**Kick-off memo: collaborative arm for the technical colleges' tender**

A purchasing group of technical colleges is tendering for robots that load lathes and mills. Staff will roll one from machine to machine and teach it by leading it. We will bid a seven-axis collaborative arm with a teaching handle and a parallel gripper, on a rolling stand with a worktop. The framework runs four years at 150 a year.

- Payload 4 kg at the tool face, besides the gripper. Reach 1250 mm from the base's axis to the tool face.
- Repeatability ±0.1 mm. At least 2 m/s at the tool when nobody is near.
- Gripper: 140 N at each jaw, 46 mm travel each. It must not drop the work when power fails. Shop air on a 4 mm line blows off chips.
- Single-phase socket; 650 W at most for arm and gripper. IP61.
- Complete mass under 150 kg. It must pass a doorway 850 mm wide. Worktop 800 to 1050 mm high.
- It stands unbolted, and must not tip at full reach with payload. Someone may press on the worktop with 500 N, 100 mm from its front edge, or pull a teaching grip with 200 N.
- Interfaces: tools to ISO 9409-1-50-4-M6; robot base on six M8 on a 198 mm circle, as on the colleges' brackets; fixtures on M6 threads and 6 mm pins, each at 100 mm pitch; their tablet, 246 x 166 x 8 mm.
- ISO 10218-1 and ISO/TS 15066 apply.
- College technicians must be able to change a joint's drive on site within half a day.

Price carries most of the marks. Aim for a build cost of 17,000 euros.

We have machining, grinding, sheet metal, welding, painting and electronics assembly in house. Regular suppliers cover forging, extrusion, all the usual casting processes, plastics, rubber, printing, gears, springs and woodwork.

# The design

### What full reach asks of the shoulder

The worst pose is the arm held out level. I set the upper arm at 628 mm, the forearm at 451 and the wrist's bend axis to the tool face at 116, which makes 1195 mm in line. The payload alone asks 4 x 9.81 x 1.195 = 47 N·m of the shoulder. Links and gripper add about 97 by estimate, so the shoulder holds about 144 N·m, and about 151 with the load at the fingertips.

### Links side by side

An elbow in a fork keeps the arm in one line, but the forearm then meets the fork when it folds. I put each link beside the one before, offset by 210, 168 and 126 mm. The two tubes pass each other with 168 - 50.8 - 38.1 = 79 mm between them, and on the bare arm every joint can turn 360° each way from its middle.

The offsets also give the reach. Turned to one side they add up to 504 mm, and √(1195² + 504²) = 1297 mm from the base's axis. The shoulder's torque stays the same, because the offsets lie along its own axis. Longer tubes would reach 1250 mm in line too, but would move the whole wrist outward on an unbolted stand.

### One hollow drive in three sizes

Repeatability rules out ordinary planetary gears: one arc minute of play at 1.195 m is 0.35 mm. A motor beside the joint with a belt widens the housing and adds stretch. I choose bought strain-wave sets in line with frameless motors, all hollow. Buying the gears and repeating one layout three times also serves the cost aim.

With 73% left after gear and seals:

- Base and shoulder: 2.1 N·m x 120 gives 184, rated 180, against about 151 at the shoulder. The next size down gives 84 and would fail there.
- Arm roll and elbow: 1.15 x 100 gives 84, against about 60 and 55 by estimate, with the load at the fingertips. The smallest size would fail here.
- Three wrist joints: 0.3 x 100 gives 22, rated 21. With 4 kg at the fingertips the forearm roll sees 39 N x 0.336 m = 13 N·m, and wrist and gripper add about 6.

At 120°/s the large motors run at 2400 rpm. Their back EMF is 251 rad/s x 0.16 = 40 V, which a 48 V bus can drive. The tool then moves at 2.09 x 1.195 = 2.5 m/s. Lifting the payload at full reach at 2 m/s takes 144 x 1.67 / 0.73 = 329 W, besides up to 250 W, by estimate, for holding the arm and its brakes. At 2.5 m/s the sum could pass 650 W.

Spring-applied brakes hold 1.6 x 120 = 192 N·m at the shoulder. A crossed roller bearing carries each output; the base's bears a tilt of 670 N·m at rest against about 165. One encoder reader sees both motor and output. At 19 bits one step is 0.014 mm at the tool.

### Leads through the middle

Leads outside the arm would snag in a machine's door. Two power cores and a data lead run from board to board through each joint, in bores of 22, 17 and 12 mm. They lie in a loose wave that gives the length a twist takes up. A steel tube turning with the output shields them, and a lip seal on it keeps the gear's grease off brake and encoder.

### Housings and tubes at 150 a year

There are six housings of four shapes, so a die would serve only 150 to 300 pieces a year. Sand-cast A356 needs just patterns and cores, and serves the cost aim. It asks for walls of 3.5 to 4 mm and a room open to the back, where the core is held. Only the drive's seat and the neck are machined.

The open back takes a moulded polycarbonate cap on foam tape, which evens out the cast edge. The links are 6061 tubes, 101.6 and 76.2 mm across. Under its band the upper tube has a 3.4 mm wall, and 144 N·m gives about 6 MPa there before the screw holes are counted.

### Joints that keep their zero

Each link slips over a hub and is held by radial screws under a thin steel band, which only the elbow lacks. A 4 mm pin in the hub enters a notch, so the link goes on one way only. At the elbow two 5 mm dowels on an 83 mm circle carry the peak of 125 N·m: 1.5 kN each, or 77 MPa in shear.

### Handle and gripper

The handle sits between the last joint and the tool flange, so the hand leads the tool itself. The handle ends 16 mm beyond a grip's two M3 screws, so a 200 N pull at the grip's tip, 47 mm out, loads each with 200 x 47 / (2 x 16) = 294 N.

An air gripper would need a supply wherever the stand goes, so I use a gear motor with one pinion between two racks. At a pitch radius of 9 mm, two jaws at 140 N need 2.5 N·m. The motor is limited to 3.2, of which mesh and slides take about a fifth. Its brake keeps the grip without power. Shop air serves only the blow-off hose.

### Standing without bolts

The stand rolls on four casters and is lifted off them by its levelling feet, which stand 460 mm apart sideways. With 130.5 of the 137.5 kg taken at the middle, as the weights are rough, they resist 130.5 x 9.81 x 0.23 = 294 N·m, against about 165 from the arm at its longest. A welded frame 30 kg lighter would lose 68 N·m, half of that margin. So the foot is a grey iron casting, which puts the weight low.

The column stands at the rear and leaves 591 mm of worktop in front of the base. The 500 N press acts 537 mm ahead of the column: 269 N·m there, and at most 10 MPa in the two 4 mm cheeks alone. It also acts 162 mm ahead of the front feet, which is 81 N·m. With the arm stretched forward about 270 is left to resist it, by estimate. At a front corner it acts 121 mm outside the side feet: 61 N·m, against 294 - 165 = 129 with the arm stretched that way. If the cheeks alone took the twist, the nearer one would see about 61 MPa, of the 235 at which its steel yields.

The worktop is 8 mm aluminium on 24 mm plywood. The same plate in steel would weigh 39 kg in place of 13.5. An aluminium ring carries the base's bolts through the plywood.

### Power and stopping

The control box on the column feeds 48 V. Its supply, safety relay and controller are still to be laid out. The controller plans each move within 650 W. On a stop it ramps the arm down; then a relay shuts the bridges and lets the brakes fall in, whatever the controller does.

### Building and changing a drive

Each drive is complete in itself and runs on the bench. It slides into its housing from the back onto a pilot and two dowels, and is screwed from the front. To change one, the technician takes off the cap, the next link and its hub. The base's drive comes out only once the base is unbolted and opened.

### Check against the brief

- **Payload:** met by calculation at the tool face, where the forearm roll bears 39 x 0.171 + 6 = 13 of 21 N·m. With the load at the fingertips it is tightest, at about 19 of 21 N·m; part of that is estimated, so wrist and gripper have to be weighed and this drive tested warm.
- **Reach:** met at 1297 mm with the offsets turned out; in line it is 1195, 55 short.
- **Tool speed:** met by calculation, 2.5 m/s; slightly less straight up at full reach with payload. Nothing yet tells the arm that somebody is near: the stand needs safety-rated scanners that see all round between them and slow it, which adds to the cost.
- **Repeatability, IP61, drive change in half a day:** to be tested. IP61 first needs gaskets under the connector panel and the grips and in the control box's seams, which the model lacks.
- **Gripper:** 46 mm a jaw met. 140 N isn't shown: with friction guessed at 22%, 3.2 x 0.78 / 0.018 gives 139 N. The force has to be measured and the current limit raised to suit; the motor can give 3.8 N·m. Without power the brake holds 5 N·m against the 2.5 needed, but 4 kg asks the pads for a friction of 39 / 280 = 0.14, to be tested on oily work. The blow-off takes a 4 mm line, which has to run outside the arm and can snag; its route, clips and valve are still to be chosen.
- **Power:** to be tested, once the control box has its contents; the controller must keep the 650 W limit.
- **Mass, doorway, worktop:** the worktop is met, at 914 mm. Mass and doorway must still be checked with the outriggers, the scanners and the control box's contents; without them the stand has about 133.5 kg and about 730 mm over the tablet's lead with the arm drawn in.
- **Tipping and the 500 N press:** met by estimate at rest; a fast stop at full reach is to be tested.
- **200 N on a grip:** the screws hold, at 294 / 5.03 = 58 MPa of the 640 that class 8.8 bears. Their heads press on the grip's PA12 with 22 MPa besides the preload, and it can creep, so they need washers, still to be sized. The stand misses the 200 N. With the arm stretched sideways, an outward pull above about 100 N lifts a foot. Even with the arm drawn in, 200 N sideways does so above 126.5 x 9.81 x 0.23 / 200 = 1.4 m, again with 7 kg left out. The foot needs outriggers that carry the levelling feet further out, fold in for the doorway and let the relay close only when they are out. Their span has to be worked out for 200 N in the worst pose and direction and for a fast stop, and they share the remaining 16.5 kg with the scanners and the control box's contents. Until then teaching must be done low and with the arm drawn in.
- **Interfaces:** met, with four M6 on a 50 mm circle at the tool, six M8 on 198 mm at the base, M6 threads and 6 mm holes each at 100 mm pitch, and a seat for the 246 x 166 x 8 mm tablet.
- **ISO 10218-1 and ISO/TS 15066:** missed until the safety controller watches the arm's angles, speed and force, and the scanners the space round it. How far out the scanners must see depends on the time in which the arm slows, and has to be worked out. After that both are to be tested.
- **Cost:** not costed; quotes have to show whether 17,000 euros can be kept. Sand castings, bought gears, stock tube and one drive layout serve it. The caps' four moulds, for as few pieces as the housings, work against it, and so do the scanners, the outriggers and the safety controller.

The joints have no hard stops. The controller alone keeps the upper arm off the table and the leads within their twist. The control box therefore needs a separate safety controller that checks every joint's angle, and its speed once the scanners see somebody and the arm has had time to slow, and drops the relay at the limit of either; whether one encoder reader a joint is enough for that has to be worked out. It must also drop the relay when the arm presses too hard on somebody: even a slow arm can pin him against a machine, at full reach with 260 / 1.195 = 218 N from the base's joint at its peak, and with more when folded. Whether the motors' currents show that force well enough through the gears has to be worked out too.

To the purchasing group: the model that follows still stands on the narrow foot, and has neither the scanners nor the safety controller. We will not release the robot for use until all three are built in and tested.

design.py (build123d, millimetres) builds the pieces and their assembly, and ends with product, the parts list, where each made piece names the folder of its shop programs. Its other words: bodies: what moves as one, the first standing still; joins: how the copies of a body hold; joints: a tree, each at 0 in the pose drawn; stops: copies that meet at the end of a range; couples: gears, screws, belts and cables; cables: drawn only; order: each copy with the way it comes from, and how far; show: about six seconds of the product at work; beside: lies by the product; yearly: how many are made in a year; spec: the ratings, loads, sizes and flows of such a product; drives: what moves each axis; tools: tool points with their payload; tolerances: datums, sizes and fits that matter, by piece. Part 1 of 5:

FILE: design.py
"""Seven-axis collaborative arm, 1250 mm and 4 kg, with teaching handle and parallel gripper, on its rolling stand."""

import math
from collections import defaultdict
from dataclasses import dataclass, replace
from functools import cache

from build123d import *


# ---------------------------------------------------------------- fits and threads
SLIP = 0.04  # off the shaft, where a spigot slides home or is glued
SLIP_WIDE = 0.15  # the same, over 100 across or in a milled seat
FIT = 0.01  # off a spigot that centres part of a gear, and on a seat in which a bearing slides
PRESS = 0.014  # on the shaft, where a ring is pressed: m5
PRESS_HARD = 0.04  # where steel is pressed into aluminium, and nothing else holds it
PIN_POSITION, REGISTER_POSITION = 0.02, 0.025  # zones for the dowel holes and the register between output flange and hub
LEAD, BREAK = 0.5, 0.3  # lead-in chamfer; the same where a narrow face must bear
RUN_GAP = 0.5  # between a housing's face and the link that turns on it
PITCH = {2: 0.4, 3: 0.5, 4: 0.7, 5: 0.8, 6: 1.0, 8: 1.25, 10: 1.5, 12: 1.0, 16: 2.0}  # M12 is fine
TAP_DRILL = {3: 2.5, 4: 3.3, 5: 4.2, 6: 5.0, 8: 6.8, 10: 8.5, 12: 11.0, 16: 14.0}
CLEAR = {3: 3.4, 4: 4.5, 5: 5.5, 6: 6.6, 8: 9.0}
HEAD = {3: 5.5, 4: 7.0, 5: 8.5, 6: 10.0}  # ISO 4762
SUNK = 2.24  # ISO 10642: head over thread
DRAFT = 1  # on mouldings
POINT, JIG_POINT = 140, 118  # of the carbide drills, and of those on the drill press

# ---------------------------------------------------------------- links, axis to axis
SHOULDER_HEIGHT = 345
SHOULDER_OFFSET = 210
UPPER_ARM = 628
ELBOW_OFFSET = 168
FOREARM = 451
WRIST_OFFSET = 126
POSE = (-181, 143.3, -69, -98.3, 85, 108.3, 19.6)
ZERO = (-180, 180, 0, -180, 0, 180, 0)  # the same with the arm straight up: the middle of each range, where the cables lie untwisted
TURNS = 360  # to each side of it


# ---------------------------------------------------------------- seams
@dataclass(frozen=True)
class Seam:
    """Where a link's bore slips over a hub or plug and is held by radial screws under a band; z = 0 on the face behind it."""

    d: float
    band: float  # the band's width
    bore: float
    depth: float  # the bore's shoulder
    screw: int
    length: int
    count: int
    row: float  # the screws' height
    clock: float  # the first screw's angle from the key

    @property
    def seat(self):
        return self.d - 2 * BAND_T if self.band else self.d

    @property
    def wall(self):
        return (self.seat - self.bore) / 2


BAND_T, BAND_SLIT = 0.4, 1.0
SCREW_SINK = 0.3  # heads lie this far under the band
KEY_PIN, KEY_ROOM = (4, 10), 0.5  # stands out of each hub and plug into a notch under the band, so that a link goes on one way only and keeps its zero; room behind it
SEAM_130 = Seam(130, 11.5, 122, 13.5, 4, 12, 8, 7, 22.5)
SEAM_102 = Seam(101.6, 11.5, 94, 13.5, 4, 12, 8, 7, 22.5)
SEAM_76 = Seam(76.2, 10.5, 70, 11.5, 3, 10, 6, 6, 30)
SEAM_ELBOW = replace(SEAM_102, band=0, count=4, row=9, clock=65)  # its screws show; two dowels in the shoulder take the key's place, and the torque


# ---------------------------------------------------------------- drives
@dataclass(frozen=True)
class Drive:
    """One size of joint drive. z = 0 on the housing's face, the output toward +z, the housing's neck toward +x."""

    size: int
    ratio: int
    motor: tuple  # continuous N m, N m an ampere, peak amperes
    rated: int  # at the joint, N m, with 73% through the gear and its seals
    peak: int
    wall: float  # the housing's front wall
    seal: tuple  # bore, outside, width
    tube_seal: tuple  # between rotor and cable tube: outside, width
    roller: tuple  # crossed roller bearing: name, bore, outside, width, roller circle
    lip: float  # from that bearing to the cup
    front_d: float  # the gear housing round it
    front_screws: tuple  # thread, length, count
    ring: tuple  # circular spline: outside, screw circle, spigots, width
    ring_screws: tuple  # thread, length, count
    ring_pin: int  # length
    cup: tuple  # flexspline: outside, length, boss, floor
    hub_circle: float
    hub_screws: tuple  # thread, length, count
    cup_screw: int  # length
    hub_pin: tuple  # diameter, length
    plate: float  # the bearing plate's thickness
    bearing: tuple  # the rotor's two: name, bore, outside, width
    stator: tuple  # outside, bore, length over the windings, stack
    brake: tuple  # N m, W, outside, length
    board: tuple  # radius, reach to the deep side, corner radius
    phase_d: float  # a core of the motor's lead
    grams: tuple  # roller bearing, gear set, stator, rotor, brake

    def __post_init__(self):
        def derive(name, value):
            object.__setattr__(self, name, value)

        derive("z_roller", -self.wall)
        derive("z_front", self.z_roller - PRESSER_GAP)
        derive("z_lip", self.z_roller - self.roller[3])
        derive("z_cup", self.z_lip - self.lip)
        derive("z_web", self.z_cup - self.cup[1])
        derive("z_ring", self.z_web + self.ring[3])
        derive("z_shaft", self.z_ring - self.tube_seal[1])
        derive("z_case", self.z_web - self.plate)
        derive("z_motor", self.z_case - CASE_SPIGOT)
        derive("z_nose", self.z_motor + self.bearing[3])
        derive("z_stator", self.z_motor - WINDING_GAP)
        derive("z_rotor", self.z_stator - (self.stator[2] - self.stator[3]) / 2)
        derive("z_rear", self.z_stator - self.stator[2] - WINDING_GAP)
        derive("z_brake", self.z_rear - self.bearing[3] - BEARING_LIP)
        derive("z_reader", self.z_brake - self.brake[3] - BRAKE_GAP - RING_T - RING_GAP)
        derive("z_output_ring", self.z_reader - BOARD_T - RING_GAP)
        derive("z_board", self.z_reader - BOARD_POST)
        derive("z_parts", self.z_board - BOARD_T)
        derive("shaft_d", self.bearing[1])
        derive("tube_d", self.shaft_d - 5)
        derive("tube_bore", self.tube_d - 3)
        derive("pilot_d", self.tube_d + 2 * SHOULDER)
        derive("case_d", self.stator[0] + 2 * CASE_WALL)
        derive("case_circle", self.case_d + 2 * CASE_WALL)
        derive("flange_d", self.case_d + 4 * CASE_WALL)
        derive("rear_circle", self.case_d - 2 * CASE_WALL)
        derive("room_d", self.case_d - 4 * CASE_WALL)


SHOULDER, BEARING_LIP, WINDING_GAP, AIR_GAP = 1.0, 1.5, 1.0, 0.5
PILOT_DEPTH, TUBE_PILOT, HUB_GAP = 2.0, 12.0, 0.8
# Crossed roller rings come up to 0.1 under their width. The outer one stands out of the gear housing, so that the front screws clamp it and nothing else.
# On the inner one lies a shim, picked for each bearing so that the hub's skirt nips it before the hub seats on the flange.
PRESSER_GAP, SHIM_T, SHIM_W, NIP = 0.2, 0.3, 3.5, 0.02
ROOT_R, CUP_GAP = 0.4, 1.0  # at the foot of the gear housing's shoulder; how far that shoulder keeps from the cup
SEAL_RUN, HARD_DEPTH = 2, 0.5  # the cable tube is hardened and ground to so far behind its seal
HUB_GRIP = {3: 6, 5: 9, 6: 9}  # how far the hub's screws reach into the output flange
ROLLER_SHOULDER, RING_SPIGOT, CUP_WALL = 4.0, 2.0, 0.6
CASE_WALL, CASE_SPIGOT, CASE_SCREW, BRAKE_SCREW, BRAKE_GRIP = 3.0, 1.5, 8, 12, 5
PIN_D, PIN_L, PIN_ANGLE, CASE_PIN_ANGLE = 3, 6, 180, 300  # the dowels that clock the fixed side
PIN_SLOT = (3.6, PIN_D + SLIP / 2)  # length and width, for each end of the circular spline's dowel; it lies along the radius, so that the spigots alone centre the gear
FRONT_PIN_L, FRONT_PIN_ANGLES = 8, (PIN_ANGLE, CASE_PIN_ANGLE)  # between gear housing and housing
BRAKE_GAP, RING_T, RING_W, RING_GAP, SET_SCREW = 0.5, 3.5, 7.0, 0.5, (2, 6)
BOARD_T, BOARD_POST, BOARD_HOLE, BOARD_SCREW_HOLE, NOTCH_INSET = 1.6, 10, 12, 3.2, 4
POST_AF, POST_STUD, POST_ANGLE = 5.5, 6, 60
SHAFT_FLAT = 0.6  # drives wave generator, brake hub and encoder ring
LEAD_BUSH, LEAD_ANGLE, SENSOR_BUSH, SENSOR_ANGLE, BUSH_L = (7, 5), 36, (4, 2), 52, 2.5  # hole and bore, where the motor's and its thermistor's leads leave the case
SLOT_W, SLOT_ANGLE, SLOT_FLOOR = 6, -38, 3  # where the brake's lead leaves, and a key reaches the motor ring's set screw
# The sets bear 281, 140 and 27 N m on average. The output bearings bear a tilt of 670, 670 and 170 N m at rest.
RB5013, RB3010 = ("RB5013", 50, 80, 13, 64), ("RB3010", 30, 55, 10, 41.5)
LARGE = Drive(32, 120, (2.1, 0.16, 19), 180, 260, 10, (58, 72, 5), (32, 4), RB5013, 8, 98, (4, 14, 12), (110, 100, 90, 14), (4, 25, 12), 20, (81, 42, 52, 4), 41, (6, 16, 8), 14, (4, 40),
              9.5, ("6806", 30, 42, 7), (90, 56, 28, 16), (1.6, 8, 68, 16), (49.5, 58, 30), 2.2, (270, 800, 430, 130, 280))
MEDIUM = Drive(25, 100, (1.15, 0.125, 14), 84, 125, 8, (58, 72, 5), (26, 4), RB5013, 3, 92, (3, 12, 12), (85, 75, 67, 10), (4, 20, 8), 16, (63, 34, 40, 3), 31.5, (5, 16, 8), 12, (4, 32),
               7.5, ("6705", 25, 32, 4), (76, 46, 23, 13), (1.0, 6, 58, 13), (42, 58, 24), 1.8, (270, 380, 260, 80, 170))
SMALL = Drive(17, 100, (0.3, 0.125, 3.9), 21, 35, 7, (38, 48, 4), (21, 3), RB3010, 3, 67, (3, 10, 6), (60, 54, 48, 5), (3, 12, 6), 12, (43, 12.5, 28, 2), 22.5, (3, 12, 6), 8, (3, 26),
              6, ("6704", 20, 27, 4), (50, 31, 18, 10), (0.35, 4, 44, 11), (34, 37.5, 22), 1.3, (120, 100, 85, 25, 80))
BEARING_FLOAT, LIP_SQUEEZE = 0.2, 0.4  # behind the rotor's rear bearing; of a seal's lip on its hub
GROMMET_LIP, CABLE_OFFSET, DATA_D, POWER_D, WRIST_POWER_D = 1, 2.1, 3, 2.4, 1.6  # through leads: three twisted pairs, and single cores of 1.5 or 0.75 mm2
CONNECTORS = {  # plug and socket, mated: what they are, length, width, height, pitch
    "XT30": ("XT30 plug in its upright socket, 15 A, 30 A peak", 10.2, 5.2, 19, 5), "MR30": ("MR30 plug in its upright socket, 15 A, 30 A peak", 11.9, 5.3, 19, 3.5),
    **{f"Micro-Fit {n}": (f"Micro-Fit 3.0 plug in its upright socket, {n} ways, 8.5 A", 3.65 + 3 * n, 7.4, 17.6, 3) for n in (2, 3)},
    "Micro-Fit 2x1": ("Micro-Fit 3.0 dual-row plug in its upright socket, 2 x 1 ways, 8.5 A", 10.4, 7.2, 17.6, 3),
    **{f"GH {n}": (f"JST GH plug in its upright socket, {n} ways, 1 A", 3.25 + 1.25 * n, 4.25, 7.3, 1.25) for n in (2, 3, 4, 6, 7)},
    "Raised 10": ("plug with side outlets in its raised, shrouded and keyed 2 mm header, 2 x 5 ways, 2 A", 14, 6.4, 31, 2),
    "Micro-Fit 2 flat": ("Micro-Fit 3.0 plug in its right-angle socket, 2 ways, 8.5 A", 9.65, 17.6, 7, 3), "GH 6 flat": ("JST GH plug in its side-entry socket, 6 ways, 1 A", 10.75, 7.3, 4.35, 1.25)}
PLUS, MINUS = -0.5, 0.5  # contacts 2 (48 V) and 1 (0 V) of every power socket, in pitches from its middle
SOLDER_HOLES = {"XT30": (2.7, 2), "MR30": (1.8, 3)}  # diameter, count
# Connector, x, y and turn on a servo board; the tall ones stand on the deep side, where the cap is highest
ARM_SOCKETS = {"power in": ("XT30", 37, -8.5, 90), "power out": ("XT30", 34.5, 4.5, 90), "data in": ("GH 6", 47, -20, 0), "data out": ("GH 6", 1.5, -22, 0),
               "motor": ("MR30", 31, 21.5, 90), "brake": ("GH 3", 31, -36, 0), "encoder": ("GH 7", 37, -29, 0), "thermistor": ("GH 2", 31, 33, 0)}
WRIST_SOCKETS = {"power in": ("Micro-Fit 2", 21.6, 1, 90), "power out": ("Micro-Fit 2x1", 12.6, 0, 90), "data in": ("GH 6", 18.5, -13.7, 0), "data out": ("GH 6", 1.5, -22, 0),
                 "motor": ("Micro-Fit 3", 23, 13.6, 90), "brake": ("GH 3", 21, -27, 0), "encoder": ("GH 7", 25.5, -20.4, 0), "thermistor": ("GH 2", 21, 26, 0)}


# ---------------------------------------------------------------- housings
@dataclass(frozen=True)
class Shell:
    """An L-shaped housing with its cap. Its joint turns about z; x runs to the neck, whose axis crosses at z = 0."""

    drive: Drive
    seam: Seam  # on the neck
    face: float
    neck: float
    wall: float
    rows: tuple  # z on the axis, top, depth, half width, fullness of the deep side, share of the back's slope
    slope: float
    egg: float  # the widest line lies this share of depth less top below the axis
    back: tuple  # the back edge's rounding: along z, at the top, at the deep side, at the flanks
    flare: tuple  # the neck: x, reach to the front, reach to the back, half width
    cap: tuple  # its edge: z on the axis, the height of the tongue's lower edge above the axis, the tongue's end, corner radius
    cap_post: int  # length


ARM_NECK, WRIST_NECK = 93.5, 68.5
SHOULDER_FACE, WRIST_FACE = SHOULDER_OFFSET - RUN_GAP - ARM_NECK, WRIST_OFFSET - RUN_GAP - WRIST_NECK
SHOULDER_SHELL = Shell(LARGE, SEAM_130, SHOULDER_FACE, 123.5, 4, (
    (SHOULDER_FACE, 50.8, 50.8, 50.8, 2, 0), (105, 55.5, 60, 55, 2.05, 0), (90, 60.5, 73, 60, 2.2, 0), (72, 62.5, 87, 64, 2.5, 0), (48, 63, 97, 66.5, 3, 0.1),
    (20, 63, 100, 67.5, 3.4, 0.35), (-8, 63, 100, 67.5, 3.5, 0.65), (-34, 63, 100, 67, 3.5, 0.88), (-55, 62, 99, 65.5, 3.5, 1)), 0.39, 0.6, (30, 40, 13, 24),
    ((112, 65, 65, 65), (104, 66, 67, 65), (94, 68, 70, 64.7), (80, 72, 72, 63.5), (60, 74, 72, 61)), (-50, 46, 92, 24), 25)
ARM_SHELL = Shell(MEDIUM, SEAM_102, 87, ARM_NECK, 4, (
    (87, 50.8, 50.8, 50.8, 2, 0), (77, 52, 53.5, 51.5, 2.05, 0), (64, 53.5, 63, 52.5, 2.3, 0), (48, 55, 74, 53.3, 2.8, 0.05), (28, 56, 78, 53.8, 3.4, 0.25),
    (4, 56.5, 79, 54, 3.6, 0.55), (-22, 56.5, 79, 54, 3.6, 0.85), (-45, 56, 78.5, 53.5, 3.6, 1)), 0.35, 0.4, (18, 18, 12, 17),
    ((82, 50.8, 50.8, 50.8), (76, 52.5, 52, 50.8), (68, 57, 53, 50.8), (58, 63, 53, 50.5), (44, 66, 53, 49)), (-43, 41, 64, 16), 10)
FOREARM_SHELL = Shell(SMALL, SEAM_76, 47, 52, 3.5, (
    (47, 38.1, 38.1, 38.1, 2, 0), (39, 40, 40.5, 39.3, 2.2, 0), (27, 42.5, 43.5, 40.5, 2.7, 0.05), (10, 44.5, 45.5, 41.3, 3.3, 0.25),
    (-12, 45, 46, 41.5, 3.6, 0.55), (-36, 44.5, 46, 41.5, 3.6, 0.85), (-58, 43, 45.5, 41, 3.6, 1)), 0.22, 0, (13, 13, 11, 13),
    ((52, 38.1, 38.1, 38.1), (46, 38.2, 38.4, 38.1), (39, 38.8, 39, 38.1), (30, 40.5, 39, 38), (18, 42, 39, 37)), (-56, 28, 22, 10), 18)
WRIST_SHELL = Shell(SMALL, SEAM_76, WRIST_FACE, WRIST_NECK, 3.5, (
    (WRIST_FACE, 38.1, 38.1, 38.1, 2, 0), (48, 39, 39.5, 38.7, 2.05, 0), (35, 40.7, 44, 39.5, 2.5, 0.03), (18, 42, 51, 40.2, 3.3, 0.2),
    (-4, 42.5, 54, 40.5, 3.8, 0.5), (-30, 42.5, 54, 40.5, 3.8, 0.82), (-55, 41.5, 53.5, 40, 3.8, 1)), 0.31, 0.3, (14, 14, 11, 14),
    ((58, 38.1, 38.1, 38.1), (52, 38.6, 39, 38.1), (45, 41, 40, 38.1), (36, 47, 40, 38), (22, 50, 40, 37)), (-54, 27, 40, 13), 25)
NECK_STEP = 3  # the neck's cored bore lies this far inside its seat
TAPE_T = 2  # foam tape under a cap, squeezed from 3; it takes up the scatter of the cast edge
CAP_BORE, TONGUE_CORNER = 9, 7
CAP_WALL, CAP_BOSS, CAP_FLOOR, CAP_REACH = 2.5, 12.5, 2, 70
LUG_T, LUG_W, LUG_H, LUG_PLAY = 2, 5.5, 8, 0.6

# ---------------------------------------------------------------- tubes and elbow collar
UPPER_WALL, FORE_WALL = 5.7, 4.8  # they leave shoulders of 1.9 and 1.7 for hub and plug
PLUG_GRIP, PLUG_WALL, PLUG_GLUE, PLUG_SKIRT = 22, 12, 0.15, 4
PLUG_PIN, PLUG_PIN_ANGLE = (4, 8), 90  # clocks the plug while the epoxy sets; filled and painted over
UPPER_TUBE = UPPER_ARM - ARM_SHELL.face - ARM_SHELL.neck - RUN_GAP
FORE_TUBE = FOREARM - FOREARM_SHELL.face - WRIST_SHELL.neck - RUN_GAP
COLLAR_L = ELBOW_OFFSET - ARM_SHELL.face - FOREARM_SHELL.neck
COLLAR_GAP, COLLAR_STRAIGHT = 1.8, 17
COLLAR_SEAM, COLLAR_SEAM_ANGLE = (1, 0.4), -36
COLLAR_FLOOR, COLLAR_CIRCLE, COLLAR_BOLTS, COLLAR_PILOT, COLLAR_SPIGOT, COLLAR_HOLE, COLLAR_ROOM = 8, 62, 8, 50, 2.5, 42, 72
FOREARM_FLANGE = 12
# Two dowels at each of the collar's faces carry the elbow's torque; they lie unevenly, so that it goes on one way only
ELBOW_PIN, ELBOW_PIN_CIRCLE, COLLAR_PIN, COLLAR_PIN_ANGLES = (5, 10), 83, (6, 12), (0, 135)

# ---------------------------------------------------------------- base
FLANGE_D, FLANGE_T, BASE_CIRCLE, BASE_BOLTS = 220, 8, 198, 6
BASE_D, BASE_H, BASE_CONE, BASE_OFFSET, BASE_SEAM, BASE_FILLET = 170, 108, 34, 17, 0.4, 3
BASE_DRAFT = 1.1
BASE_TOP = SHOULDER_HEIGHT - SHOULDER_SHELL.neck - RUN_GAP
BASE_WALL, BASE_RING_D, BASE_RING_T, BASE_JOIN_CIRCLE, BASE_JOIN_BOLTS, BASE_PILOT, BASE_SPIGOT, BASE_TOP_RING = 4.5, 137, 10, 148, 6, 162, 2, 14
LINK_PIN, BASE_PIN_ANGLE = (4, 10), 30  # clocks the base's top on the base, and the tool flange on the handle
PANEL_ANGLE, PANEL_R, PANEL_W, PANEL_H, PANEL_T, PANEL_Z = 30, 90, 54, 86, 2, 56
PANEL_SCREWS, PLUG_PITCH = (44, 74), 24
PANEL_WINDOW = (28, 76)
PLUG_THREAD, PLUG_D, PLUG_L, SOCKET_FLANGE, SOCKET_NOSE, SOCKET_TAIL = 12, 15, 44, 3, 9, 11  # IEC 61076-2 M12 connectors
RELEASE_D, RELEASE_PROUD, RELEASE_Z = 17, 4, BASE_H + 26  # the round button at the rear
RELEASE_TAIL, KEY_WAY = 20, (1.4, 5.5, 12)  # it works only with its key in, and springs back: the key way's width, height and depth

# ---------------------------------------------------------------- handle and tool flange, from the face of the last housing
HANDLE_END, HANDLE_X, HANDLE_Y, HANDLE_CORNER = 49, 31, 38.5, 6.5
CUTTER_R = 5.2  # inside corners of hub and fingers
LOBE_X, LOBE_R, LOBE_END, LOBE_STEP = 25, 33, 43, 1
LOBE_HOLES, LOBE_NOTCH, NOTCH_R, NOTCH_DEPTH, NOTCH_HOLE = ((38.5, 19), (52, 10)), (45, 21.5), 3.5, 8, 5
NOTCH_HOLE_DEPTH = 12
STEP_HOLE, STEP_ANGLE, STEP_DEPTH = 4.2, 32, 4  # in the step between lobe and tool flange
HANDLE_POCKET, HANDLE_FLOOR, HANDLE_PILOT = 62, 9, 30
HANDLE_BOARD_D, HANDLE_BOARD_CIRCLE, HANDLE_POST, HANDLE_CABLE_Z = 59, 49, 7, 23
HANDLE_SOCKETS = {"power in": ("Micro-Fit 2 flat", 1, -9, 90), "data in": ("GH 6 flat", -3, -20.5, 90), "left": ("GH 4", -5, 23.5, 0), "right": ("GH 4", 19.5, -12.5, 0)}
SOCKET_PEG = (3, 3.5)  # the hole for the power socket's peg, and its place along the plug
GRIPPER_SOCKET = ("Raised 10", 0, 0, 0)  # on the board's far side; it reaches up to the floor of the tool flange's recess, and its plug stands out of the tool face
PLUG_HEIGHTS, PLUG_INSET = {"Raised 10": 9}, 1.2  # how far that plug stands over its socket
CLIP_BORE, CLIP_W, CLIP_T, CLIP_REACH = 7.2, 8, 0.8, 7.5
GRIP_X, GRIP_Z, GRIP_L, GRIP_MID, GRIP_EDGE, GRIP_TAPER = 62, 42, 47, 33, 10, 4
GRIP_WALL, GRIP_FLOOR, GRIP_SCREWS, GRIP_CABLE = 2.5, 4.5, 18, 8
BUTTON, BUTTON_PROUD, BUTTON_AT = (30, 16), 1.5, 19
BUTTON_BODY, BUTTON_PLAY, BUTTON_BARB = (26, 11, 9), 0.3, 0.5
TOOL_D, TOOL_T, TOOL_STEP = 68, 10, 3
CLAMP_D, CLAMP_T, CLAMP_LUG, CLAMP_SLIT = 76, 6, (45, 16), 1.5  # lugs: reach, width of the pair
CLAMP_ANGLE = -44  # turned clear of the grip
ISO_CIRCLE, ISO_REGISTER, ISO_RECESS, ISO_PIN, ISO_DEPTH = 50, 63, 31.5, 6, 4  # ISO 9409-1-50-4-M6
TOOL_FACE = HANDLE_END + TOOL_T
TOOL_CIRCLE, TOOL_CLOCK, TOOL_PIN_ANGLE, TOOL_HOLE, TOOL_SPIGOT = 48, 22.5, 90, 16, 2  # the hole steadies the gripper's socket at its corners
ELBOW_ANGLE, ELBOW_Z, ELBOW_W, ELBOW_REACH, ELBOW_NIPPLE = 203, 36, 15, 15, 8
HOSE_D, HOSE_BORE, HOSE_SEGMENTS = 16, 2.5, 12
NIPPLE_D, NIPPLE_BEAD, AIR_LINE = 8, 0.4, 4
HOSE_WAY = ((-52, -21, 78), (-77, -22, 116), (-91, -20, 155), (-84, -17, 181))
NOZZLE_TIP = (-66, -15, 196)

# ---------------------------------------------------------------- gripper, from the tool face
GRIPPER_FLANGE, FLANGE_CROWN, GRIPPER_SPIGOT = 7, 8, 3
NECK_ROWS = ((GRIPPER_FLANGE - 1, 24.5, 24.5), (25, 23, 23), (50, 22.5, 22.5), (72, 23, 22.5), (90, 26.5, 22.8), (103, 32, 23.3), (112, 39, 24), (118, 46, 24.6))  # z, half sizes
HEAD_L, HEAD_W, HEAD_Z, HEAD_END, HEAD_EDGE = 100, 52, 116, 138, 4
BOSS_Y, BOSS_W, BOSS_DRAFT, BOSS_HOLES = 29.5, 10, 3, ((12, 3), (23, 4))  # an oblong boss on each flank of the neck; its holes: z, thread
HEAD_NOTCH = (4, 7, 4)  # in each end's lower edge: depth, width, height
SCALLOP_W, SCALLOP_L, SCALLOP_R, SCALLOP_CORNER = 15, 27, 19.5, 2.1
MODULE, PINION_TEETH, BACKLASH, PINION_W, PRESSURE_ANGLE = 1.0, 18, 0.08, 7, 20
SLOT_Y, SLOT_WIDE, SLOT_NARROW, SLOT_T, SLOT_PLAY = 15, 14.2, 6, 6, 0.14
STROKE, RACK_ENDS, RACK_PROUD = 46, (-10, 57), 0.5
RACK_NOTCH, STOP_X, STOP_PIN, INSIDE_R = 3.4, -2, 3, 1.6
SIDE_HOLES, SIDE_Z, SIDE_GRIP, PUSH_SCREW = (-36, -12, 12, 36), 121, 7, 45
MOTOR_D, MOTOR_L, MOTOR_BORE, MOTOR_WALL, MOTOR_SCREWS, MOTOR_BOSS, MOTOR_SHAFT, KEY = 26, 102, 27, 5, 20, 13, 6, 2
GRIP_FORCE, GRIP_AMPS, GRIP_TORQUE = 140, 1.0, 3.2  # N at a jaw; the bridge's fixed limit, and the N m that it gives, of which mesh and slides take 22%
PINION_POCKET, GUARD_L, GUARD_T, GUARD_SEAT, GUARD_PLAY, GUARD_SCREWS = (34, 21), 58, 3, 3.2, 0.4, 46
FINGER_FOOT, FINGER_SCREWS, FINGER_TOE, FINGER_ROOT, BLADE_T, BLADE_W, BLADE_L = 4, (33, 52), 29, 9, 6, 16, 46
PAD_T, PAD_W, PAD_L, PAD_CORNER, PAD_STUDS, PAD_SLOT = 12, 34, 47, 7, (12, 31), 4
RIB_PITCH, RIB_W, RIB_DEPTH, RIB_ANGLE = 4, 1.6, 0.7, 35
PAD_X = STROKE + PAD_T / 2

# ---------------------------------------------------------------- stand
TABLE_W, TABLE_L, TABLE_Z, TABLE_R, TABLE_T, CORE_T, EDGE_T, EDGE_GAP, GRID = 702, 902, 914, 45, 8, 24, 2, 0.2, 100
MOUNT_Z = TABLE_Z - TABLE_T - CORE_T
TABLE_SCREWS = [(x, y) for x in (-250, 250) for y in (-400, -200, 200, 400)]
TABLE_BOLTS = [(x, y) for x in (-50, 50) for y in (-200, 0)]
RISER_BORE = 176
COLUMN_Y, COLUMN_W, COLUMN_R, COLUMN_HOLES, COLUMN_ROWS = 250, 127, 12, 82, (285, 437, 590, 640, 690)
COLUMN_WALL = 6.35
COLUMN_PORT, COLUMN_PORTS = 36, (395, 660)  # for cables, in the rear face
PLATE_T, COLUMN_FLANGE_D, COLUMN_CIRCLE, COLUMN_BOLTS = 12, 232, 200, 8
PLATE_HOLE, HEAD_PLATE_W, HEAD_PLATE_D = 60, 150, 230
CHEEK_T, CHEEK_ENDS, CHEEK_DEPTH, CHEEK_TIP, CHEEK_KNEE = 4, (-290, 360), 156, 60, 180
FOOT_W, LEG_W, LEG_ENDS, LEG_CORNER, LEG_EDGE, LEG_DRAFT = 597, 137, (-253, 527), 50, 40, 4
FOOT_LOW, LEG_TOP, FOOT_TOP, CONE_D, CONE_TOP_D, CONE_EDGE = 48, 135, 226, 332, 280, 10
LEG_X = (FOOT_W - LEG_W) / 2
WING = ((0, 81, 428, 210, 214), (120, 39, 432, 168, 204), (LEG_X - 5, 3, 436, 118, 130))  # x, front, rear, height of the eaves, height of the ridge
WING_LEAN, RIDGE = 0.25, 130
FOOT_WALL, FOOT_DECK = 8, 16
LEVELLERS = [(s * LEG_X, y) for s in (-1, 1) for y in (-189, 462)]
LEVELLER_SEAT, LEVELLER_RECESS, LEVELLER_TOP, LEVELLER_PAD = 129, 46, 147, 50
LEVELLER_RUBBER = 3  # keeps the stand from sliding when the arm is braked
CASTERS = [(s * LEG_X, y) for s in (-1, 1) for y in (-110, 380)]
LEVELLER_BOSS, CASTER_BOSS, BOSS_Z, CASTER_WHEEL, CASTER_LIFT, CASTER_TRAIL, CASTER_STEM = 54, 34, 105, 75, 4, 20, 15
BOX_W, BOX_L, BOX_Z, BOX_T, BOX_LIP, BOX_Y = 123, 373, (297, 627), 1.5, 22, 247
BOX_WINDOW, BOX_STEP, BOX_SLOT, BOX_PANEL_T = (88, 268), (14, 105), (10, 32), 3
BOX_NOTCH = (26, 11)  # in the caps' ends
BOX_EAR = ((268, 15), (130, 34))  # beside the column the middle of a cap's lip is bent outward: its length at two heights
BOX_HATCH, HATCH_LINE = (337, 272), (0.6, 0.3)  # the seam of a hatch in the back, and its width and depth; engraved
BOX_SCREWS, BOX_PORT_PITCH = (80, 300), 45
BOX_ROWS, BOX_SPACER = COLUMN_ROWS[1:3], 4
BOX_X = BOX_T - COLUMN_W / 2 - BOX_SPACER
TABLET_W, TABLET_L, TABLET_R, TABLET_TILT, TABLET_AT, TABLET_Z, TABLET_JACK = 292, 213, 20, 18, -303, 47, -60
BEZEL_T, SCREEN, SCREEN_Y = 7, (228, 146), -11
WEDGE, WEDGE_Y, WEDGE_DRAFT, TABLET_SLOT, TABLET_SLOT_X = (268, 168), -11, 0.6, (17, 4), 90
SLATE, TABLET_SCREWS, TABLET_WALL, TABLET_BOSS, TABLET_SPLIT = (246, 166, 8), (266, 188), 2.5, 7, -2
INLINE_PLUG, INLINE_AT, INLINE_TURN = (60, 10, 8), (205, -352), 15  # in the tablet's lead: length, width, height
STOP_BOX, STOP_AT, STOP_TURN = (68, 68, 54), (-165, -312), -15
STOP_LID, STOP_COLLAR, STOP_SCREWS, STOP_GLAND = 20, (42, 34, 7), 52, (17, 20)  # collar: outside, inside, height


# ================================================================ features that many pieces share
@dataclass
class Holes:
    """A pattern of like holes. Each place lies in a mouth, with z out of the metal."""

    places: list
    d: float
    depth: float
    tap: int = 0
    thread: float = 0  # depth of a blind thread
    sink: float = 0
    bore: tuple = ()  # counterbore: diameter, depth
    through: bool = True
    ream: bool = False
    point: float = POINT


def tapped(places, size, grip):
    """Blind threads for screws that reach in by grip."""
    return Holes(places, TAP_DRILL[size], round(grip + 3.2 * PITCH[size], 1), size, round(grip + 1.6 * PITCH[size], 1), through=False)


def tapped_through(places, size, depth):
    return Holes(places, TAP_DRILL[size], depth, size, depth)


def clearance(places, size, depth, bore=0):
    return Holes(places, CLEAR[size], depth, bore=(HEAD[size] + 0.5, bore) if bore else ())


def countersunk(places, size, depth, under=0.0):
    return Holes(places, CLEAR[size], depth, sink=SUNK * size + 2 * under + 0.1)


def drill(*patterns):
    """Cuts patterns of holes from the piece that is being built."""
    for h in patterns:
        r, wide = h.d / 2, (h.tap or h.d) / 2
        side = [(h.sink / 2, 0), (wide, wide - h.sink / 2)] if h.sink else [(h.bore[0] / 2, 0), (h.bore[0] / 2, -h.bore[1]), (wide, -h.bore[1])] if h.bore else [(wide, 0)]
        if h.through:
            side += [(wide, -h.depth), (0, -h.depth)]
        else:
            side += [(wide, -h.thread), (r, -h.thread)] * bool(h.tap) + [(r, -h.depth), (0, -h.depth - r / math.tan(math.radians(h.point / 2)))]
        cutter = Solid.revolve(half_section([(0, LEAD), (side[0][0], LEAD), *side]), 360, Axis.Z).rotate(Axis.Z, 45)
        with Locations(*h.places):
            add(cutter, mode=Mode.SUBTRACT)


def half_section(points):
    """The face through (r, z) points that a round piece is revolved from."""
    return Face(Wire.make_polygon([(r, 0, z) for r, z in points]))


def steps(*lands):
    """(r, z) points down a stepped outline, from lands (diameter, z from, z to, chamfer at the first end, chamfer at the last); a bore's chamfers are negative."""
    points = []
    for d, z0, z1, *broken in lands:
        first, last = (*broken, 0, 0)[:2]
        points += [(d / 2 - first, z0), (d / 2, z0 - abs(first))] if first else [(d / 2, z0)]
        points += [(d / 2, z1 + abs(last)), (d / 2 - last, z1)] if last else [(d / 2, z1)]
    return [p for k, p in enumerate(points) if not k or p != points[k - 1]]


def turned(profile, holes=()):
    """A round piece from its outside and its bore, each from the front to the rear."""
    outside, inside = profile
    with BuildPart() as piece:
        revolve(half_section(outside + inside[::-1]), Axis.Z)
        drill(*holes)
    return piece.part


def ring(d, bore, z0, z1, holes=(), outer=0.0, inner=0.0):
    """outer, inner: chamfers."""
    return turned((steps((d, z0, z1, outer, outer)), steps((bore, z0, z1, -inner, -inner))), holes)


def polar(r, angle):
    return r * math.cos(math.radians(angle)), r * math.sin(math.radians(angle))


def circle_of(d, count, z, start=0.0, down=False):
    """Places on a bolt circle, looking up or down."""
    return [Pos(*polar(d / 2, start + 360 * k / count), z) * Rot(180 * down, 0, 0) for k in range(count)]


def round_about(d, count, z, start=0.0):
    """Places on a cylinder, looking outward."""
    return [Rot(0, 0, start + 360 * k / count) * Pos(d / 2, 0, z) * Rot(0, 90, 0) for k in range(count)]


def corners(w, l, z=0.0, down=False):
    return [Pos(a * w / 2, b * l / 2, z) * Rot(180 * down, 0, 0) for a, b in ((-1, -1), (1, -1), (1, 1), (-1, 1))]


def rod(d, z0, z1, mode=Mode.ADD):
    """A cylinder on the z axis of the piece that is being built."""
    with Locations((0, 0, (z0 + z1) / 2)):
        Cylinder(d / 2, abs(z1 - z0), mode=mode)


def drafted(d, z0, z1, mode=Mode.ADD):
    """A moulded boss or bore of that diameter at z0, which widens toward z1."""
    with Locations(Plane((0, 0, z0), z_dir=(0, 0, z1 - z0))):
        Cone(d / 2, d / 2 + abs(z1 - z0) * math.tan(math.radians(DRAFT)), abs(z1 - z0), align=(Align.CENTER, Align.CENTER, Align.MIN), mode=mode)


def block(x, y, z, mode=Mode.ADD):
    """A box between two values on each axis."""
    with Locations((sum(x) / 2, sum(y) / 2, sum(z) / 2)):
        Box(abs(x[1] - x[0]), abs(y[1] - y[0]), abs(z[1] - z[0]), mode=mode)


def at_angles(d, angles, z, down=False):
    return [circle_of(d, 1, z, angle, down)[0] for angle in angles]


def pin_holes(places, pin, play=0.0):
    """Blind reamed holes for half a dowel's length."""
    return Holes(places, pin[0] + play, pin[1] / 2 + 1, through=False, ream=True)


def seam_screws(seam, d=None):
    return round_about(d or seam.seat, seam.count, seam.row, seam.clock)


def seam_sinks(seam):
    return countersunk(seam_screws(seam), seam.screw, seam.wall + 1, SCREW_SINK)


def seam_threads(seam):
    return tapped(seam_screws(seam, seam.bore), seam.screw, seam.length + SCREW_SINK - seam.wall)


def seam_key(seam, d):
    """The key pin's place on a cylinder, looking outward."""
    return round_about(d, 1, seam.row)


def key_hole(seam):
    return Holes(seam_key(seam, seam.bore), KEY_PIN[0], KEY_PIN[1] + SCREW_SINK - seam.wall + 1, through=False, ream=True)


def key_notch(seam):
    """The notch for the key pin is open to the link's end: its width, and the z where it ends."""
    return KEY_PIN[0] + SLIP / 2, seam.row + KEY_PIN[0] / 2 + KEY_ROOM


def key_notch_cutter(seam, round_end=False):
    """Its end is round where it is milled from the side."""
    width, end = key_notch(seam)
    with BuildPart() as cutter:
        with BuildSketch(Plane.YZ.offset(seam.seat / 2 + 1)):
            if round_end:
                SlotOverall(2 * end, width, rotation=90)
            else:
                Rectangle(width, 2 * end)
        extrude(amount=-seam.wall - 2)
    return cutter.part


# ================================================================ housings and caps
def oval(top, deep, half, full=2.0, z=0.0, slope=0.0, widest=0.0, plane=Plane.XY):
    """A section from x = -top to x = deep, round on the top side and fuller on the deep side; slope tips it backward along x."""
    flank = []
    for k in range(15):
        c, s = polar(1, 180 * k / 14)
        power = full if c > 0 else 2
        r = (abs(c) ** power + abs(s) ** power) ** (-1 / power)
        flank.append((widest + (deep - widest if c > 0 else top + widest) * r * c, half * r * s))
    step = half * math.pi / 14
    edges = [Edge.make_spline([(x, side * y, z - slope * x) for x, y in flank], [(0, side * step, 0), (0, -side * step, 0)], parameters=list(range(15)), scale=False) for side in (1, -1)]
    return Face(Wire(edges)).moved(Location(plane))


def even(rows, count):
    """Rows at even steps, on curves that pass through the given ones and never overshoot them."""
    gaps = [math.sqrt(math.dist(a, b)) for a, b in zip(rows, rows[1:])]
    rates = [[(v - u) / h for u, v in zip(a, b)] for a, b, h in zip(rows, rows[1:], gaps)]
    slopes = [rates[0], *([2 * p * q / (p + q) if p * q > 0 else 0 for p, q in zip(a, b)] for a, b in zip(rates, rates[1:])), rates[-1]]
    out = []
    for i in range(count):
        s, k = i * sum(gaps) / (count - 1), 0
        while k < len(gaps) - 1 and s > gaps[k]:
            s, k = s - gaps[k], k + 1
        t, h = s / gaps[k], gaps[k]
        out.append([(1 + 2 * t) * (1 - t) ** 2 * a + t * (1 - t) ** 2 * h * p + t * t * (3 - 2 * t) * b + t * t * (t - 1) * h * q for a, b, p, q in zip(rows[k], rows[k + 1], slopes[k], slopes[k + 1])])
    return out


def barrel(shell, wall=0.0):
    """The housing's body with its cap, or with a wall the room inside it."""
    given, rows = shell.rows, []
    for k, (z, top, deep, half, full, share) in enumerate(given):
        before, after = given[max(k - 1, 0)], given[min(k + 1, len(given) - 1)]
        thick = [wall * math.hypot(1, (after[i] - before[i]) / (after[0] - before[0])) for i in (1, 2, 3)]
        rows.append((top - thick[0], deep - thick[1], half - thick[2], full, z, share * shell.slope, shell.egg * (deep - top)))
    along = shell.back[0] - wall * math.hypot(1, shell.slope)
    for angle in (28, 55, 80):
        c, s = polar(1, angle)
        sizes = [size - wall - (edge - wall) * (1 - c) for size, edge in zip((top, deep, half), shell.back[1:])]
        rows.append((*sizes, full, z - along * s, shell.slope, shell.egg * (deep - top)))
    with BuildPart() as body:
        loft([oval(*row) for row in even(rows, 22)])
    return body.part


def neck_frame(shell):
    """The seam on a housing's neck: z into the housing."""
    return Pos(shell.neck + RUN_GAP, 0, 0) * Rot(0, -90, 0)


def neck_flare(shell):
    """The blend from the neck's band into the barrel."""
    with BuildPart() as flare:
        loft([oval(back, front, half, plane=Plane((x, 0, 0), (0, 0, 1), (-1, 0, 0))) for x, front, back, half in even(shell.flare, 8)])
    return flare.part


def cap_zone(shell, more=0.0):
    """All that lies on the cap's side of its edge: the sloping back and the tongue."""
    z, under, end, corner = shell.cap
    z, under, end, far = z + more * math.hypot(1, shell.slope), under - more, end + more, 160
    with BuildPart() as zone:
        with BuildSketch(Plane.XZ) as side:
            Polygon((far, z - shell.slope * far), (-under, z + shell.slope * under), (-under, end), (-far, end), (-far, -2 * far), (far, -2 * far), align=None)
            knee, tip = side.vertices().filter_by_position(Axis.X, -under - 1, -under + 1).sort_by(Axis.Y)
            fillet(knee, corner - more)
            fillet(side.vertices().sort_by_distance(tip)[0], TONGUE_CORNER + more)
        extrude(amount=far, both=True)
    return zone.part


def cap_posts(shell):
    """Where the cap's two bosses rest on the drive's posts, looking backward."""
    drive = shell.drive
    return [Pos(*polar(drive.rear_circle / 2, angle), shell.face + drive.z_parts - shell.cap_post) * Rot(180, 0, 0) for angle in (POST_ANGLE, -POST_ANGLE)]


@cache
def skin(shell):
    return barrel(shell)


@cache
def hollow(shell):
    return barrel(shell, shell.wall)


def neck_core(shell):
    """Diameter of the cored way through the neck, and the x where it starts."""
    return (COLLAR_ROOM - 8, shell.neck - FOREARM_FLANGE) if shell is FOREARM_SHELL else (shell.seam.bore - 2 * NECK_STEP, shell.neck)


@cache
def housing_outside(shell):
    with BuildPart() as outside:
        add(skin(shell))
        add(neck_flare(shell))
    return outside.part


@cache
def housing_room(shell):
    d, start = neck_core(shell)
    with BuildPart() as room:
        add(hollow(shell))
        split(bisect_by=Plane.XY.offset(shell.face - shell.drive.wall - PILOT_DEPTH), keep=Keep.BOTTOM)
        if shell is FOREARM_SHELL:
            extrude(Face(Wire.make_circle(d / 2 + 2, Plane.YZ.offset(start))), 20, dir=(1, 0, 0), mode=Mode.SUBTRACT)
        extrude(Face(Wire.make_circle(d / 2, Plane.YZ)), start, dir=(1, 0, 0))
    return room.part


def drive_seat(drive):
    """The bore through a housing's front wall: seal, the shoulder that clamps the output bearing, and the pilot for the gear housing."""
    _, seal_d, seal_w = drive.seal
    return steps((seal_d, 0, -seal_w, -LEAD), (seal_d - 2 * SHOULDER, -seal_w, drive.z_roller), (drive.front_d, drive.z_roller, drive.z_roller - PILOT_DEPTH - 1))


def front_circle(drive):
    return (drive.front_d + drive.roller[2]) / 2

def front_screws(drive, z):
    return circle_of(front_circle(drive), drive.front_screws[2], z, 180 / drive.front_screws[2])


def front_pins(drive, z):
    return at_angles(front_circle(drive), FRONT_PIN_ANGLES, z)


def front_head_depth(drive):
    return drive.front_screws[0] + 0.3


def front_holes(drive, frame):
    return [clearance([frame * p for p in front_screws(drive, 0)], drive.front_screws[0], drive.wall + 1, front_head_depth(drive)),
            Holes([frame * p for p in front_pins(drive, 0)], PIN_D + SLIP, drive.wall + 1, ream=True)]


def cut_drive_seat(drive, frame):
    seat = drive_seat(drive)
    add(Solid.revolve(half_section([(0, 0), *seat, (0, seat[-1][1])]), 360, Axis.Z).moved(frame), mode=Mode.SUBTRACT)
    drill(*front_holes(drive, frame))


def collar_bolts(z, down=False):
    return circle_of(COLLAR_CIRCLE, COLLAR_BOLTS, z, 180 / COLLAR_BOLTS, down)


def collar_pins(z, down=False):
    return at_angles(COLLAR_CIRCLE, COLLAR_PIN_ANGLES, z, down)


def elbow_pins(z, down=False):
    return at_angles(ELBOW_PIN_CIRCLE, COLLAR_PIN_ANGLES, z, down)


def neck_holes(shell):
    patterns = [tapped(collar_bolts(RUN_GAP, down=True), 4, 8), pin_holes(collar_pins(RUN_GAP, down=True), COLLAR_PIN)] if shell is FOREARM_SHELL else [seam_sinks(shell.seam)]
    return [replace(holes, places=[neck_frame(shell) * p for p in holes.places]) for holes in patterns]


def make_housing(shell):
    seam = shell.seam
    with BuildPart() as piece:
        add(housing_outside(shell))
        if shell is not FOREARM_SHELL:
            with Locations(neck_frame(shell)):
                rod(seam.seat, RUN_GAP, RUN_GAP + seam.band)
        add(housing_room(shell), mode=Mode.SUBTRACT)
        add(cap_zone(shell, TAPE_T), mode=Mode.SUBTRACT)
        cut_drive_seat(shell.drive, Pos(0, 0, shell.face))
        if shell is FOREARM_SHELL:
            bore = steps((COLLAR_PILOT, RUN_GAP + FOREARM_FLANGE + 1, RUN_GAP, 0, -LEAD))
        else:
            bore = steps((seam.bore, seam.depth, RUN_GAP, 0, -LEAD))
            add(key_notch_cutter(seam).moved(neck_frame(shell)), mode=Mode.SUBTRACT)
        add(Solid.revolve(half_section([(0, bore[0][1]), *bore, (0, RUN_GAP)]), 360, Axis.Z).moved(neck_frame(shell)), mode=Mode.SUBTRACT)
        drill(*neck_holes(shell))
    return piece.part


def cap_lug(reach):
    """A rib whose tip stands inside the housing's wall: x outward from the tip's flank, z from the cap's edge; its web runs inward by reach."""
    low, out = -CAP_REACH, 2 * LUG_W
    with BuildPart() as lug:
        with BuildSketch(Plane.XZ):
            Polygon((out, -0.5), (0, -0.5), (-0.1, LUG_H - 2), (-1, LUG_H), (-LUG_W, LUG_H), (-LUG_W - 0.2, -6), (-reach, -6), (-reach - 1, low), (out, low), align=None)
        extrude(amount=LUG_T, both=True)
        with BuildSketch(Plane.XY.offset(LUG_H + 1)):
            Rectangle(2 * CAP_REACH, LUG_T)
        extrude(amount=low - LUG_H - 2, taper=-0.6 * DRAFT, mode=Mode.INTERSECT)
    return lug.part


@cache
def cap_bosses(shell):
    """Two bosses for the screws, and two lugs that take a sideways knock off the posts."""
    half = shell.rows[-1][3]
    inset, (x, y) = shell.wall + LUG_PLAY, polar(shell.drive.rear_circle / 2, POST_ANGLE)
    with BuildPart() as bosses:
        with Locations(*cap_posts(shell)):
            drafted(CAP_BOSS, 0, CAP_REACH)
        for side in (-1, 1):
            add(cap_lug(half - inset - y).moved(Pos(x, side * (half - inset), shell.cap[0] - shell.slope * x) * Rot(0, 0, 90 * side)))
        add(barrel(shell, CAP_WALL / 2), mode=Mode.INTERSECT)
    return bosses.part


def make_cap(shell):
    with BuildPart() as piece:
        add(skin(shell))
        add(barrel(shell, CAP_WALL), mode=Mode.SUBTRACT)
        add(cap_zone(shell), mode=Mode.INTERSECT)
        add(cap_bosses(shell))
        with Locations(*cap_posts(shell)):
            rod(CLEAR[3], -1, CAP_FLOOR, Mode.SUBTRACT)
            drafted(CAP_BORE, CAP_FLOOR, CAP_REACH, Mode.SUBTRACT)
    return piece.part


def make_cap_tape(shell):
    """Foam tape on the housing's edge, as the cap squeezes it."""
    with BuildPart() as piece:
        add(skin(shell))
        add(hollow(shell), mode=Mode.SUBTRACT)
        add(cap_zone(shell, TAPE_T), mode=Mode.INTERSECT)
        add(cap_zone(shell), mode=Mode.SUBTRACT)
    return piece.part


def make_band(seam):
    """A slit strip that springs onto the seat and hides the screws."""
    with BuildPart() as piece:
        with BuildSketch(Plane.XZ):
            with Locations((seam.seat / 2 - PRESS, 0)):
                Rectangle(BAND_T, seam.band, align=Align.MIN)
        revolve(axis=Axis.Z, revolution_arc=band_angle(seam))
    return piece.part


def band_angle(seam):
    return 360 - math.degrees(2 * BAND_SLIT / seam.seat)


# ================================================================ drives: the made pieces
def post_circle(drive, z, start=POST_ANGLE, down=True):
    return circle_of(drive.rear_circle, 3, z, start, down)


def hub_screws(drive, z, down=False):
    return circle_of(drive.hub_circle, drive.hub_screws[2], z, 0, down)


def hub_pins(drive, z, down=False):
    return circle_of(drive.hub_circle, 2, z, 180 / drive.hub_screws[2], down)


def ring_screws(drive, z, down=True):
    return circle_of(drive.ring[1], drive.ring_screws[2], z, 180 / drive.ring_screws[2], down)


def ring_pin(drive, z, down=False):
    return circle_of(drive.ring[1], 1, z, PIN_ANGLE, down)


def pin_slot(drive, z):
    """The mouth of a slot for the circular spline's dowel."""
    return ring_pin(drive, z)[0] * SlotOverall(*PIN_SLOT)


def pin_slot_depth(drive):
    return (drive.ring_pin - drive.ring[3]) / 2 + 1


def case_screws(drive, z):
    return circle_of(drive.case_circle, 3, z, 0, down=True)


def case_pin(drive, z, down=False):
    return circle_of(drive.case_circle, 1, z, CASE_PIN_ANGLE, down)


def brake_circle(drive):
    return drive.brake[2] - 8


def brake_screws(drive, z):
    return circle_of(brake_circle(drive), 3, z, POST_ANGLE, down=True)


def ring_head_z(drive):
    return drive.z_case + drive.ring_screws[0] + 0.5


def gear_housing_profile(drive):
    _, _, roller_d, _, _ = drive.roller
    rear_d, lip = drive.ring[1] + drive.ring_screws[0] + 3, drive.z_cup + CUP_GAP
    gusset = (drive.ring[2] - drive.cup[0]) / 2 - CUP_GAP if drive.ring[2] > roller_d else 0  # behind a shoulder that the rear bore undercuts
    taper = abs(rear_d - drive.front_d) / 2
    knee = drive.z_ring + 10 + taper if rear_d > drive.front_d else drive.z_lip - 1
    return (steps((drive.front_d - SLIP_WIDE, drive.z_front, knee, LEAD), (rear_d, knee - taper, drive.z_ring, 0, BREAK)),
            steps((roller_d - PRESS_HARD, drive.z_front, drive.z_lip, -BREAK), (roller_d - 2 * ROLLER_SHOULDER, drive.z_lip, lip), (drive.ring[2], lip, drive.z_ring, gusset, -BREAK)))


def gear_housing_holes(drive):
    (front, front_l, _), (rear, rear_l, _) = drive.front_screws, drive.ring_screws
    return {"front": [tapped(front_screws(drive, drive.z_front), front, front_l + front_head_depth(drive) - drive.wall), pin_holes(front_pins(drive, drive.z_front), (PIN_D, FRONT_PIN_L))],
            "rear": [tapped(ring_screws(drive, drive.z_ring), rear, ring_head_z(drive) + rear_l - drive.z_ring)]}


def make_gear_housing(drive):
    """Its shoulder presses the output bearing's outer ring against the housing's wall; behind, it centres the circular spline."""
    holes, slot = gear_housing_holes(drive), pin_slot(drive, drive.z_ring)
    with BuildPart() as piece:
        add(turned(gear_housing_profile(drive)))
        fillet(piece.edges().filter_by(GeomType.CIRCLE).filter_by_position(Axis.Z, drive.z_lip, drive.z_lip).sort_by(SortBy.RADIUS)[-1], ROOT_R)
        drill(*holes["front"], *holes["rear"])
        extrude(slot, pin_slot_depth(drive), mode=Mode.SUBTRACT)
    return piece.part


def output_flange_profile(drive):
    bore, seat = drive.roller[1], drive.z_cup + TUBE_PILOT
    return (steps((bore - FIT, 0, drive.z_roller + 1, LEAD), (bore + PRESS, drive.z_roller, drive.z_lip), (bore + 2 * ROLLER_SHOULDER - 1, drive.z_lip, drive.z_cup, 0, BREAK)),
            steps((drive.tube_bore, 0, seat), (drive.pilot_d - FIT - PRESS_HARD, seat, drive.z_cup, 0, -BREAK)))


def output_flange_holes(drive):
    """The hub's and the cup's screws meet in the same holes."""
    size, half = drive.hub_screws[0], -drive.z_cup / 2 + 0.5
    front, rear = (Holes(places, TAP_DRILL[size], half, size, round(grip + 1.6 * PITCH[size], 1), through=False)
                   for places, grip in ((hub_screws(drive, 0), HUB_GRIP[size]), (hub_screws(drive, drive.z_cup, down=True), drive.cup_screw - drive.cup[3])))
    return {"front": [front, Holes(hub_pins(drive, 0), drive.hub_pin[0], -drive.z_cup, ream=True)], "rear": [rear]}


def make_output_flange(drive):
    """Pressed into the output bearing's inner ring, between cup and hub."""
    holes = output_flange_holes(drive)
    return turned(output_flange_profile(drive), holes["front"] + holes["rear"])


def cable_tube_profile(drive, stock=0.0):
    """stock: left on the pilot and the seal's land for grinding."""
    front, (floor, land), rear = drive.z_cup + TUBE_PILOT, seal_land(drive), drive.z_output_ring - RING_T
    stem = [(drive.tube_d + 2 * stock, floor, land + 1), (drive.tube_d, land, drive.z_output_ring)] if stock else [(drive.tube_d, floor, drive.z_output_ring)]
    outside = steps((drive.pilot_d - FIT + 2 * stock, front, floor, BREAK, BREAK), *stem, (output_ring_bore(drive) - SLIP / 2, drive.z_output_ring, rear, 0, BREAK))
    return outside, steps((drive.tube_bore, front, rear))


def seal_land(drive):
    """The length of the cable tube that is ground for its seal."""
    return drive.z_cup - drive.cup[3], drive.z_shaft - SEAL_RUN


def output_ring_bore(drive):
    return drive.tube_d - SHOULDER


def make_cable_tube(drive):
    """Turns with the output: it centres the cup, shields the cables, is the land of the rotor's seal, and carries the output encoder's ring against a shoulder."""
    return turned(cable_tube_profile(drive))


def plate_profile(drive):
    _, _, bearing_d, bearing_w = drive.bearing
    floor, seat = drive.z_web - RING_SPIGOT - BREAK, drive.z_motor + bearing_w
    return (steps((max(drive.flange_d, drive.ring[0]), drive.z_web, drive.z_case, BREAK), (drive.stator[0] + SLIP - FIT, drive.z_case, drive.z_motor, 0, BREAK)),
            steps((drive.ring[2], drive.z_web, floor, -BREAK), (bearing_d - 2 * SHOULDER, floor, seat), (bearing_d + SLIP / 2, seat, drive.z_motor, 0, -BREAK)))


def plate_holes(drive):
    return [clearance(ring_screws(drive, drive.z_motor), drive.ring_screws[0], drive.z_web - drive.z_motor, ring_head_z(drive) - drive.z_motor),
            tapped_through(case_screws(drive, drive.z_case), 3, drive.plate), Holes(case_pin(drive, drive.z_case, down=True), PIN_D, drive.plate, ream=True)]


def make_bearing_plate(drive):
    """Shuts the gear, and centres the rotor's front bearing on the circular spline."""
    slot = pin_slot(drive, drive.z_web)
    with BuildPart() as piece:
        add(turned(plate_profile(drive), plate_holes(drive)))
        extrude(slot, -pin_slot_depth(drive), mode=Mode.SUBTRACT)
    return piece.part


def shaft_profile(drive, stock=0.0):
    """stock: left on the journals for grinding."""
    front, rear = drive.z_shaft, drive.z_reader + RING_GAP
    journal, seat, collar = drive.shaft_d + PRESS + 2 * stock, drive.shaft_d + 2 * SHOULDER - SLIP, drive.z_rotor + 2
    outside = steps((journal, front, drive.z_motor, BREAK), (seat, drive.z_motor, collar), (seat + 3, collar, drive.z_rotor),
                    (seat, drive.z_rotor, drive.z_rear), (journal, drive.z_rear, rear, 0, BREAK))
    return outside, steps((drive.tube_d + 1, front, rear))


def shaft_flats(drive):
    """Each flat from its shoulder to the shaft's end."""
    return (drive.z_nose + 1, drive.z_shaft), (drive.z_brake - 0.8, drive.z_reader + RING_GAP)


def make_rotor_shaft(drive):
    with BuildPart() as piece:
        add(turned(shaft_profile(drive)))
        for ends in shaft_flats(drive):
            block((drive.shaft_d / 2 - SHAFT_FLAT, drive.shaft_d), (-drive.shaft_d, drive.shaft_d), ends, Mode.SUBTRACT)
    return piece.part


def with_flat(part, drive, ends):
    """A bought hub whose bore has the shaft's flat."""
    with BuildPart() as piece:
        add(part)
        block((drive.shaft_d / 2 - SHAFT_FLAT + SLIP, drive.shaft_d / 2 + 0.5), (-4.5, 4.5), ends)
    return piece.part


def case_profile(drive):
    _, _, bearing_d, bearing_w = drive.bearing
    flange, stack, floor = drive.z_case - CASE_WALL, drive.z_rotor - drive.stator[3], drive.z_rear - bearing_w - BEARING_FLOAT
    brake = [(drive.brake[2], drive.z_brake, drive.z_brake - 1), (drive.room_d, drive.z_brake - 1, drive.z_reader, 0, -BREAK)]
    if drive.brake[2] == drive.room_d:
        brake = [(drive.room_d, drive.z_brake, drive.z_reader, 0, -BREAK)]
    return (steps((drive.flange_d, drive.z_case, flange, BREAK), (drive.case_d, flange, drive.z_reader, 0, BREAK)),
            steps((drive.stator[0] + SLIP, drive.z_case, stack, -BREAK), (drive.stator[0] - 2 * SHOULDER, stack, drive.z_rear), (bearing_d + FIT, drive.z_rear, floor, -BREAK),
                  (bearing_d - 2 * SHOULDER, floor, drive.z_brake), *brake))


def lead_holes(drive):
    """For the motor's lead and its thermistor's, beside the rear windings."""
    return [Holes(round_about(drive.case_d, 1, drive.z_rear + 0.5 + d / 2, angle), d, CASE_WALL + 2) for (d, _), angle in ((LEAD_BUSH, LEAD_ANGLE), (SENSOR_BUSH, SENSOR_ANGLE))]


def case_holes(drive):
    return {"front": [Holes(case_pin(drive, drive.z_case), PIN_D + SLIP / 2, CASE_WALL, ream=True), clearance([p * Rot(180, 0, 0) for p in case_screws(drive, drive.z_case)], 3, CASE_WALL)],
            "rear": [tapped(post_circle(drive, drive.z_reader) + post_circle(drive, drive.z_reader, 0), 3, POST_STUD)],
            "web": [tapped_through(brake_screws(drive, drive.z_brake), 3, drive.z_rear - drive.z_brake)]}


def make_drive_case(drive):
    """The stator in front and the brake behind, with the rotor's rear bearing in the web between them."""
    with BuildPart() as piece:
        add(turned(case_profile(drive), [h for side in case_holes(drive).values() for h in side] + lead_holes(drive)))
        with Locations(Rot(0, 0, SLOT_ANGLE)):
            block((0, drive.case_d), (-SLOT_W / 2, SLOT_W / 2), (drive.z_reader, drive.z_brake - SLOT_FLOOR), Mode.SUBTRACT)
    return piece.part


def hub_profile(drive, seam):
    skirt = drive.z_roller + SHIM_T - NIP
    return (steps((seam.bore - (SLIP_WIDE if seam.bore > 100 else SLIP), seam.depth, HUB_GAP, BREAK, BREAK), (drive.seal[0], HUB_GAP, skirt, 0, 0.8)),
            steps((drive.tube_bore, seam.depth, 0, -1.5), (drive.roller[1], 0, skirt, 0, -LEAD)))


def hub_head_z(drive):
    size, length, _ = drive.hub_screws
    return length - HUB_GRIP[size]
